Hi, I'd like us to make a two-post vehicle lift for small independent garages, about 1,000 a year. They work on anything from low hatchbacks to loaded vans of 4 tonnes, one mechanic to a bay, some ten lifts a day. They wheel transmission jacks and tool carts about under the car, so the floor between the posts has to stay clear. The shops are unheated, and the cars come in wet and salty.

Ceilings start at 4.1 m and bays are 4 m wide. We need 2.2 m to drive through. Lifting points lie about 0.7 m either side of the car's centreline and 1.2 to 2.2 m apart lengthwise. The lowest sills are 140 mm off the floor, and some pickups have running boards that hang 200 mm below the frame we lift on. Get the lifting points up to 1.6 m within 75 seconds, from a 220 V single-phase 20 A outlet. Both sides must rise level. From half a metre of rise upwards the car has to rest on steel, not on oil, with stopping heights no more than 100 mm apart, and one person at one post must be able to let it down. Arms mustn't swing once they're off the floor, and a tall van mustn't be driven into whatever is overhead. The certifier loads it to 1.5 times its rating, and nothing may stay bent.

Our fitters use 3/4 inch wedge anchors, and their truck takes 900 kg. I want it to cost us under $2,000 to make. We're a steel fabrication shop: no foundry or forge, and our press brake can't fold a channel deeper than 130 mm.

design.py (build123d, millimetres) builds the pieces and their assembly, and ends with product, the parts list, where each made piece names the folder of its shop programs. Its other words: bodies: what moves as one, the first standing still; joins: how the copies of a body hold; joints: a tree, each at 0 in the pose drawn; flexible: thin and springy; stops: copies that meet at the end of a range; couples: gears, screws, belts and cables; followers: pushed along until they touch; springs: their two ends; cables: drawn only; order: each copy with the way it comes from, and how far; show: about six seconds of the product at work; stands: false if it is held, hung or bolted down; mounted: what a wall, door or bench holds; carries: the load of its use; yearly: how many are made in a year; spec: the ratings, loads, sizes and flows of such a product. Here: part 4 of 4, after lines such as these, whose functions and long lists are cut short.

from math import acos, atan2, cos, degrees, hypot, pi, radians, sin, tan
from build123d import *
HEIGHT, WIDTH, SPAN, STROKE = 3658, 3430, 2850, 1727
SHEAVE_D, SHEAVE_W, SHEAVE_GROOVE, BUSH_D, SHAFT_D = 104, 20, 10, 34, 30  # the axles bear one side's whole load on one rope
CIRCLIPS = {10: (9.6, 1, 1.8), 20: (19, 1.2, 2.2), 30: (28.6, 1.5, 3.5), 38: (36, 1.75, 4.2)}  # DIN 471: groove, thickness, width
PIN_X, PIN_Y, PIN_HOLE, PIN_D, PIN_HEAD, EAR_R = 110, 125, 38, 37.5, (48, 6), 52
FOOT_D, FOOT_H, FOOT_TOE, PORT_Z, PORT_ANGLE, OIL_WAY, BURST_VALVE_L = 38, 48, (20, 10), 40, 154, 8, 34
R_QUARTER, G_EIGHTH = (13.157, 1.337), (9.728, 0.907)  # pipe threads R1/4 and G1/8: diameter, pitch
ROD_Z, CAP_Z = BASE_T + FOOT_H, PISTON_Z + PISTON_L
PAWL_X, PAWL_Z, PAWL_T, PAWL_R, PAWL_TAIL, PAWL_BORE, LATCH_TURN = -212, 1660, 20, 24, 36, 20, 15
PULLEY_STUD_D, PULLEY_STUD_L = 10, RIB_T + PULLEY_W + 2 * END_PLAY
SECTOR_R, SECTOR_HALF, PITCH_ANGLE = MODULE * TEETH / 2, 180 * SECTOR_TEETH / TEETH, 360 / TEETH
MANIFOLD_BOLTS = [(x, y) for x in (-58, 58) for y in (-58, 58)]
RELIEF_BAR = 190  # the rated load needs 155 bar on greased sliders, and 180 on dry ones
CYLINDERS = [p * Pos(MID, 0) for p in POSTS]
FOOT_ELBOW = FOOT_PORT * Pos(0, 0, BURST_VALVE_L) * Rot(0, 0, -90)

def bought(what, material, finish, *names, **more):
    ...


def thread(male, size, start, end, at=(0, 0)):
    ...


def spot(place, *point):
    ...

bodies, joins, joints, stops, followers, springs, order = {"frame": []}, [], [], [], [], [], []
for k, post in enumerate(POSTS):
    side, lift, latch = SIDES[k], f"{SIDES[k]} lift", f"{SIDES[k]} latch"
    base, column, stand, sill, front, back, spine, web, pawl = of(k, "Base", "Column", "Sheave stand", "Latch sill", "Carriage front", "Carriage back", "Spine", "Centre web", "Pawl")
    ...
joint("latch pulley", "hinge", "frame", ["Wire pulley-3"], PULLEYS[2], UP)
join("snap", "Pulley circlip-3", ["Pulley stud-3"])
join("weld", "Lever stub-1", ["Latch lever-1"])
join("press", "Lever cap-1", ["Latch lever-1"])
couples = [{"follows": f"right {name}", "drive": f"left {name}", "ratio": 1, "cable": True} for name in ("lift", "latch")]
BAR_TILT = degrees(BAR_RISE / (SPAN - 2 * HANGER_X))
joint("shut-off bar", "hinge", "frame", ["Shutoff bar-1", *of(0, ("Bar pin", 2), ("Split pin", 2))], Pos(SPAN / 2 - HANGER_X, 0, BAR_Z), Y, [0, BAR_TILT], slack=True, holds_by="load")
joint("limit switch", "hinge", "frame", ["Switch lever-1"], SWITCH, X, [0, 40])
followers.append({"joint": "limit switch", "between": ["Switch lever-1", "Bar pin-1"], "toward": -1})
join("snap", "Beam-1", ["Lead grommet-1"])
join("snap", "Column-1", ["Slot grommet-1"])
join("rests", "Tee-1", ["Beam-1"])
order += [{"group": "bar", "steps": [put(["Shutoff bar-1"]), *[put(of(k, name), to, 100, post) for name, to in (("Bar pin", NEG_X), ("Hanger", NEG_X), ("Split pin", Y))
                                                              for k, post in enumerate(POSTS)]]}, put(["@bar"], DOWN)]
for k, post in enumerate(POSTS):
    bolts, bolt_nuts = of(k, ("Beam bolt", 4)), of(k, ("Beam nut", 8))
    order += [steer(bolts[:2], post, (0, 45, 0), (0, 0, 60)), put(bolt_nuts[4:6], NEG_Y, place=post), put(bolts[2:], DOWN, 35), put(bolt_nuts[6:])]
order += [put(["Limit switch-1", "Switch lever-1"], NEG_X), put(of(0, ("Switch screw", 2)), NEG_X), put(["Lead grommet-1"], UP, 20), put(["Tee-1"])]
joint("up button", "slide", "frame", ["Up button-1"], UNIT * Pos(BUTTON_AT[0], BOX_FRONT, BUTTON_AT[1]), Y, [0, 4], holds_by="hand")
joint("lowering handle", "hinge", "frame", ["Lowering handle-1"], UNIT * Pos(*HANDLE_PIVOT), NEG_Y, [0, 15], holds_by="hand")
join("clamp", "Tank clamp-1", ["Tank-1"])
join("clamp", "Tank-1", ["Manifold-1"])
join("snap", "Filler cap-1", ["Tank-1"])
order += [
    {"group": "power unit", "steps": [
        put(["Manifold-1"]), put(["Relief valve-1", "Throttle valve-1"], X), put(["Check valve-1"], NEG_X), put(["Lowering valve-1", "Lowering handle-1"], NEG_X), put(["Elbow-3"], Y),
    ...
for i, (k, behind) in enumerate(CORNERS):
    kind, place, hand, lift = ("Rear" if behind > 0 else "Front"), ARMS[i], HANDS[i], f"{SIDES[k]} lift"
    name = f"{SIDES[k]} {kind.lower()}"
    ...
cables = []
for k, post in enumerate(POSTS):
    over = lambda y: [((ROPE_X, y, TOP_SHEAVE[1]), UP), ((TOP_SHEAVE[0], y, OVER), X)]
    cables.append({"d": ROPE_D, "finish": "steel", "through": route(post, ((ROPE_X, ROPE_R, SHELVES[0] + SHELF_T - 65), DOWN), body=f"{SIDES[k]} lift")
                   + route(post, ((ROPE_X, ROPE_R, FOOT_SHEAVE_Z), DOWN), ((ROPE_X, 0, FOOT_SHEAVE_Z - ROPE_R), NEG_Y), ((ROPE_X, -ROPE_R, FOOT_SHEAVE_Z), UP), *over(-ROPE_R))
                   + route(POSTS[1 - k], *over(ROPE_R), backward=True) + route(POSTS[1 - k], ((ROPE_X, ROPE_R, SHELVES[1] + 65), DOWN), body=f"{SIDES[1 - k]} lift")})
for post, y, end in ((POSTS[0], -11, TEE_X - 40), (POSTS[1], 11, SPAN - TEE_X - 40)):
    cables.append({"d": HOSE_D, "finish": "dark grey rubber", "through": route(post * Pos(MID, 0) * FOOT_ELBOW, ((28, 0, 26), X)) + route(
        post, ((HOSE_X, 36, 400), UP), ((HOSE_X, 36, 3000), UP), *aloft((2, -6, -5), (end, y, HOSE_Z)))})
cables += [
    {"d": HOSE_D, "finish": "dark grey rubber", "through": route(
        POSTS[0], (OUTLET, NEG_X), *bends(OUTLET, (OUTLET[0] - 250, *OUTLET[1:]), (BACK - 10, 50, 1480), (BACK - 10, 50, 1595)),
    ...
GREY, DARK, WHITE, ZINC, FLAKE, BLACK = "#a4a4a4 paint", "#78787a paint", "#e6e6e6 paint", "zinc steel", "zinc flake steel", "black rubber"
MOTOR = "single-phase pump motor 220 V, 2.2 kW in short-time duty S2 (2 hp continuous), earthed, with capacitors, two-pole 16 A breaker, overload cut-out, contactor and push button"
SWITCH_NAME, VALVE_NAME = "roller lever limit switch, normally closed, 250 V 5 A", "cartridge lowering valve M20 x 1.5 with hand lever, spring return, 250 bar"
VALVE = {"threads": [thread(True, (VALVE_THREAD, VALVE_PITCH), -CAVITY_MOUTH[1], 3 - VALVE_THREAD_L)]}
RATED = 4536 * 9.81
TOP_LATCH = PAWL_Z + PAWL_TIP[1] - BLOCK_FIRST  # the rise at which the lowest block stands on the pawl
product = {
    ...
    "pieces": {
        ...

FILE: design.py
        **bought("spring lock washer M4, DIN 127 B, pressed flat", "stainless spring steel 301", "stainless steel", "Earth washer"),

        **{name: {"bought": f"shaft circlip DIN 471 {size} x {CIRCLIPS[size][1]}", "material": "spring steel", "finish": "blackened spring steel", "flexible": True}
           for name, size in (("Pulley circlip", PULLEY_STUD_D), ("Pawl circlip", PAWL_BORE), ("Shaft circlip", SHAFT_D), ("Arm circlip", PIN_HOLE))},
        **{name: {"bought": f"spring lock washer M{d}, DIN 127 B, pressed flat", "material": "spring steel", "finish": ZINC}
           for name, d in (("Manifold washer", 6), ("Pump washer", 8), ("Sector lock washer", 12))},
        **bought("wave spring washer DIN137 B 8.4 x 15 x 0.8, for M8, pressed flat", "spring steel", FLAKE, "Stop washer"),
        **bought("flanged compression limiter 6.4 x 9 x 5, flange 14 x 2", "steel", ZINC, "Screw sleeve"),
        **bought("bare ring terminal 2.5 mm2, M4", "copper, tinned", "tin", "Earth terminal", grams=1.2),
        **bought("wrapped composite bush 30 x 34 x 20", "mild steel strip with sintered bronze and PTFE lining", "tin-plated steel", "Bush"),
        **bought("support washer DIN 988 S 30 x 42 x 2.5", "spring steel", "steel", "Sheave washer"),
        **bought("opened split pin ISO1234 5 x 32, in 20 mm pin", "mild steel", ZINC, "Split pin", set=True),
        **bought("spring pin ISO 8752 6 x 60, heavy duty", "spring steel", "blackened steel", "Cross pin"),  # 6.5 across when free; drawn as driven in
        **bought("cable grommet 15 x 8 for 3 mm sheet", "rubber", BLACK, "Lead grommet", flexible=True),
        **bought("cable grommet 35 x 28 for 2 mm sheet", "rubber", BLACK, "Hose grommet", flexible=True),
        **bought("oblong cable grommet 28 x 64 for 6 mm sheet", "rubber", BLACK, "Slot grommet", flexible=True),
        **bought("ribbed end cap for 16 x 1.2 tube", "LDPE", "black plastic", "Lever cap"),
        **bought("rubber washer 8 x 20 x 3", "rubber", BLACK, "Rubber ring"),
        **bought("swaged M16 stud end of a 9.5 mm wire rope", "steel", ZINC, "Cable end", threads=[thread(True, (16, 2), -38, 60)]),
        **bought("hydraulic piston seal 40 x 50 x 7, polyurethane u-cup, 400 bar", "TPU", "blue plastic", "Piston seal"),
        **bought("split piston guide ring 50 x 45 x 9.7", "PTFE", "brown plastic", "Guide ring"),
        **bought("rod wiper seal 40 x 48 x 4", "rubber NBR", BLACK, "Wiper"),
        **bought("bonded seal G 1/8, nitrile, 400 bar", "steel", ZINC, "Bleed seal"),
        **bought("screw plug DIN908 G1/8, steel, hexagon socket 5", "steel", ZINC, "Bleed plug", threads=[thread(True, G_EIGHTH, 0, -8)]),
        **bought("hydraulic elbow R1/4 with the swivel nut of a DN6 hose, 400 bar", "steel", ZINC, "Elbow", threads=[thread(True, R_QUARTER, 0, -11)]),
        **bought("in-line hose-burst valve R1/4 male to female, 350 bar, shuts at 7 l/min", "steel", ZINC, "Burst valve",
                 threads=[thread(True, R_QUARTER, 0, -11), thread(False, R_QUARTER, BURST_VALVE_L, BURST_VALVE_L - 13)]),
        **bought("hydraulic tee G1/4 with the swivel nuts of three DN6 hoses, 400 bar", "steel", ZINC, "Tee"),
        **bought(SWITCH_NAME, "zinc", "#303030 paint", "Limit switch", grams=150),
        **bought(SWITCH_NAME, "steel", ZINC, "Switch lever", grams=20),
        **bought(MOTOR, "aluminium", "black paint", "Motor", grams=15000, threads=[thread(False, (6, 1), 0, 14, at) for at in MANIFOLD_BOLTS]),
        **bought(MOTOR, "mild steel", "#b4b4b4 paint", "Fan cowl", grams=450),
        **bought(MOTOR, "ABS V0", "#f0f0f0 plastic", "Control box", grams=1100),
        **bought(MOTOR, "ABS V0", "black plastic", "Up button", grams=10),
        **bought("gear pump 2.1 cm3, 250 bar, with port seal, suction pipe and strainer", "aluminium", "aluminium", "Pump", grams=1000),
        **bought("tang drive pump coupling 22 x 40", "steel", "steel", "Coupling"),
        **bought("oil return pipe G1/8 x 400", "PA6", "white plastic", "Return pipe", threads=[thread(True, G_EIGHTH, 0, 9)]),
        **bought(f"cartridge relief valve M20 x 1.5, set to {RELIEF_BAR} bar", "steel", ZINC, "Relief valve", **VALVE),
        **bought("cartridge throttle valve M20 x 1.5, 250 bar", "steel", ZINC, "Throttle valve", **VALVE),
        **bought("cartridge check valve M20 x 1.5, 250 bar", "steel", ZINC, "Check valve", **VALVE),
        **bought(VALVE_NAME, "steel", ZINC, "Lowering valve", **VALVE),
        **bought(VALVE_NAME, "steel", "#505050 paint", "Lowering handle", grams=60),
        **bought("worm-drive hose clamp 110 to 130 x 12", "stainless steel 304", "stainless steel", "Tank clamp"),
        **bought("push-in breather cap for a 20 mm hole", "rubber NBR", "#505050 rubber", "Filler cap"),
        **bought("mains plug NEMA L6-20P, 250 V 20 A, earthed", "PVC", "black plastic", "Plug", grams=90)},
    "bodies": bodies, "joins": joins, "joints": joints, "stops": stops, "couples": couples, "followers": followers, "springs": springs, "cables": cables, "order": order,
    "stands": False,
    "mounted": ["Base-1", "Base-2"],  # each by six wedge anchors in the concrete, which the installer supplies
    "carries": [{"on": [f"Pad-{i + 1}"], "newtons": RATED / 4} for i in range(4)],
    "show": [
        {"move": {"left rear arm": 3 * PITCH_ANGLE, "right rear arm": 4 * PITCH_ANGLE, "left front arm": 4 * PITCH_ANGLE, "right front arm": 2 * PITCH_ANGLE, "right rear slide": -150}, "seconds": 1},
        {"move": {"up button": 4, "left latch": LATCH_TURN}, "seconds": 0.3},
        {"move": {"left lift": STROKE}, "seconds": 2.5},
        {"move": {"up button": 0, "left latch": 0, "shut-off bar": BAR_TILT}, "seconds": 0.3},
        {"move": {"left lift": TOP_LATCH, "shut-off bar": 0}, "seconds": 0.4},
        {"move": {"left lift": STROKE}, "seconds": 0.4},
        {"move": {"left latch": LATCH_TURN, "lowering handle": 15}, "seconds": 0.3},
        {"move": {"left lift": 0}, "seconds": 2}],
    "spec": {"size": [WIDTH, None, HEIGHT], "volts": 220, "watts": 2200, "loads": [{"in": f"Barrel-{k + 1}", "bar": RELIEF_BAR} for k in (0, 1)],
             "flows": [{"of": "hydraulic oil", "bar": RELIEF_BAR, "bore": 5, "in": spot(place * FOOT_ELBOW, 20, 0, 26), "out": spot(place, 0, 0, CAP_Z - 1)} for place in CYLINDERS]},
}
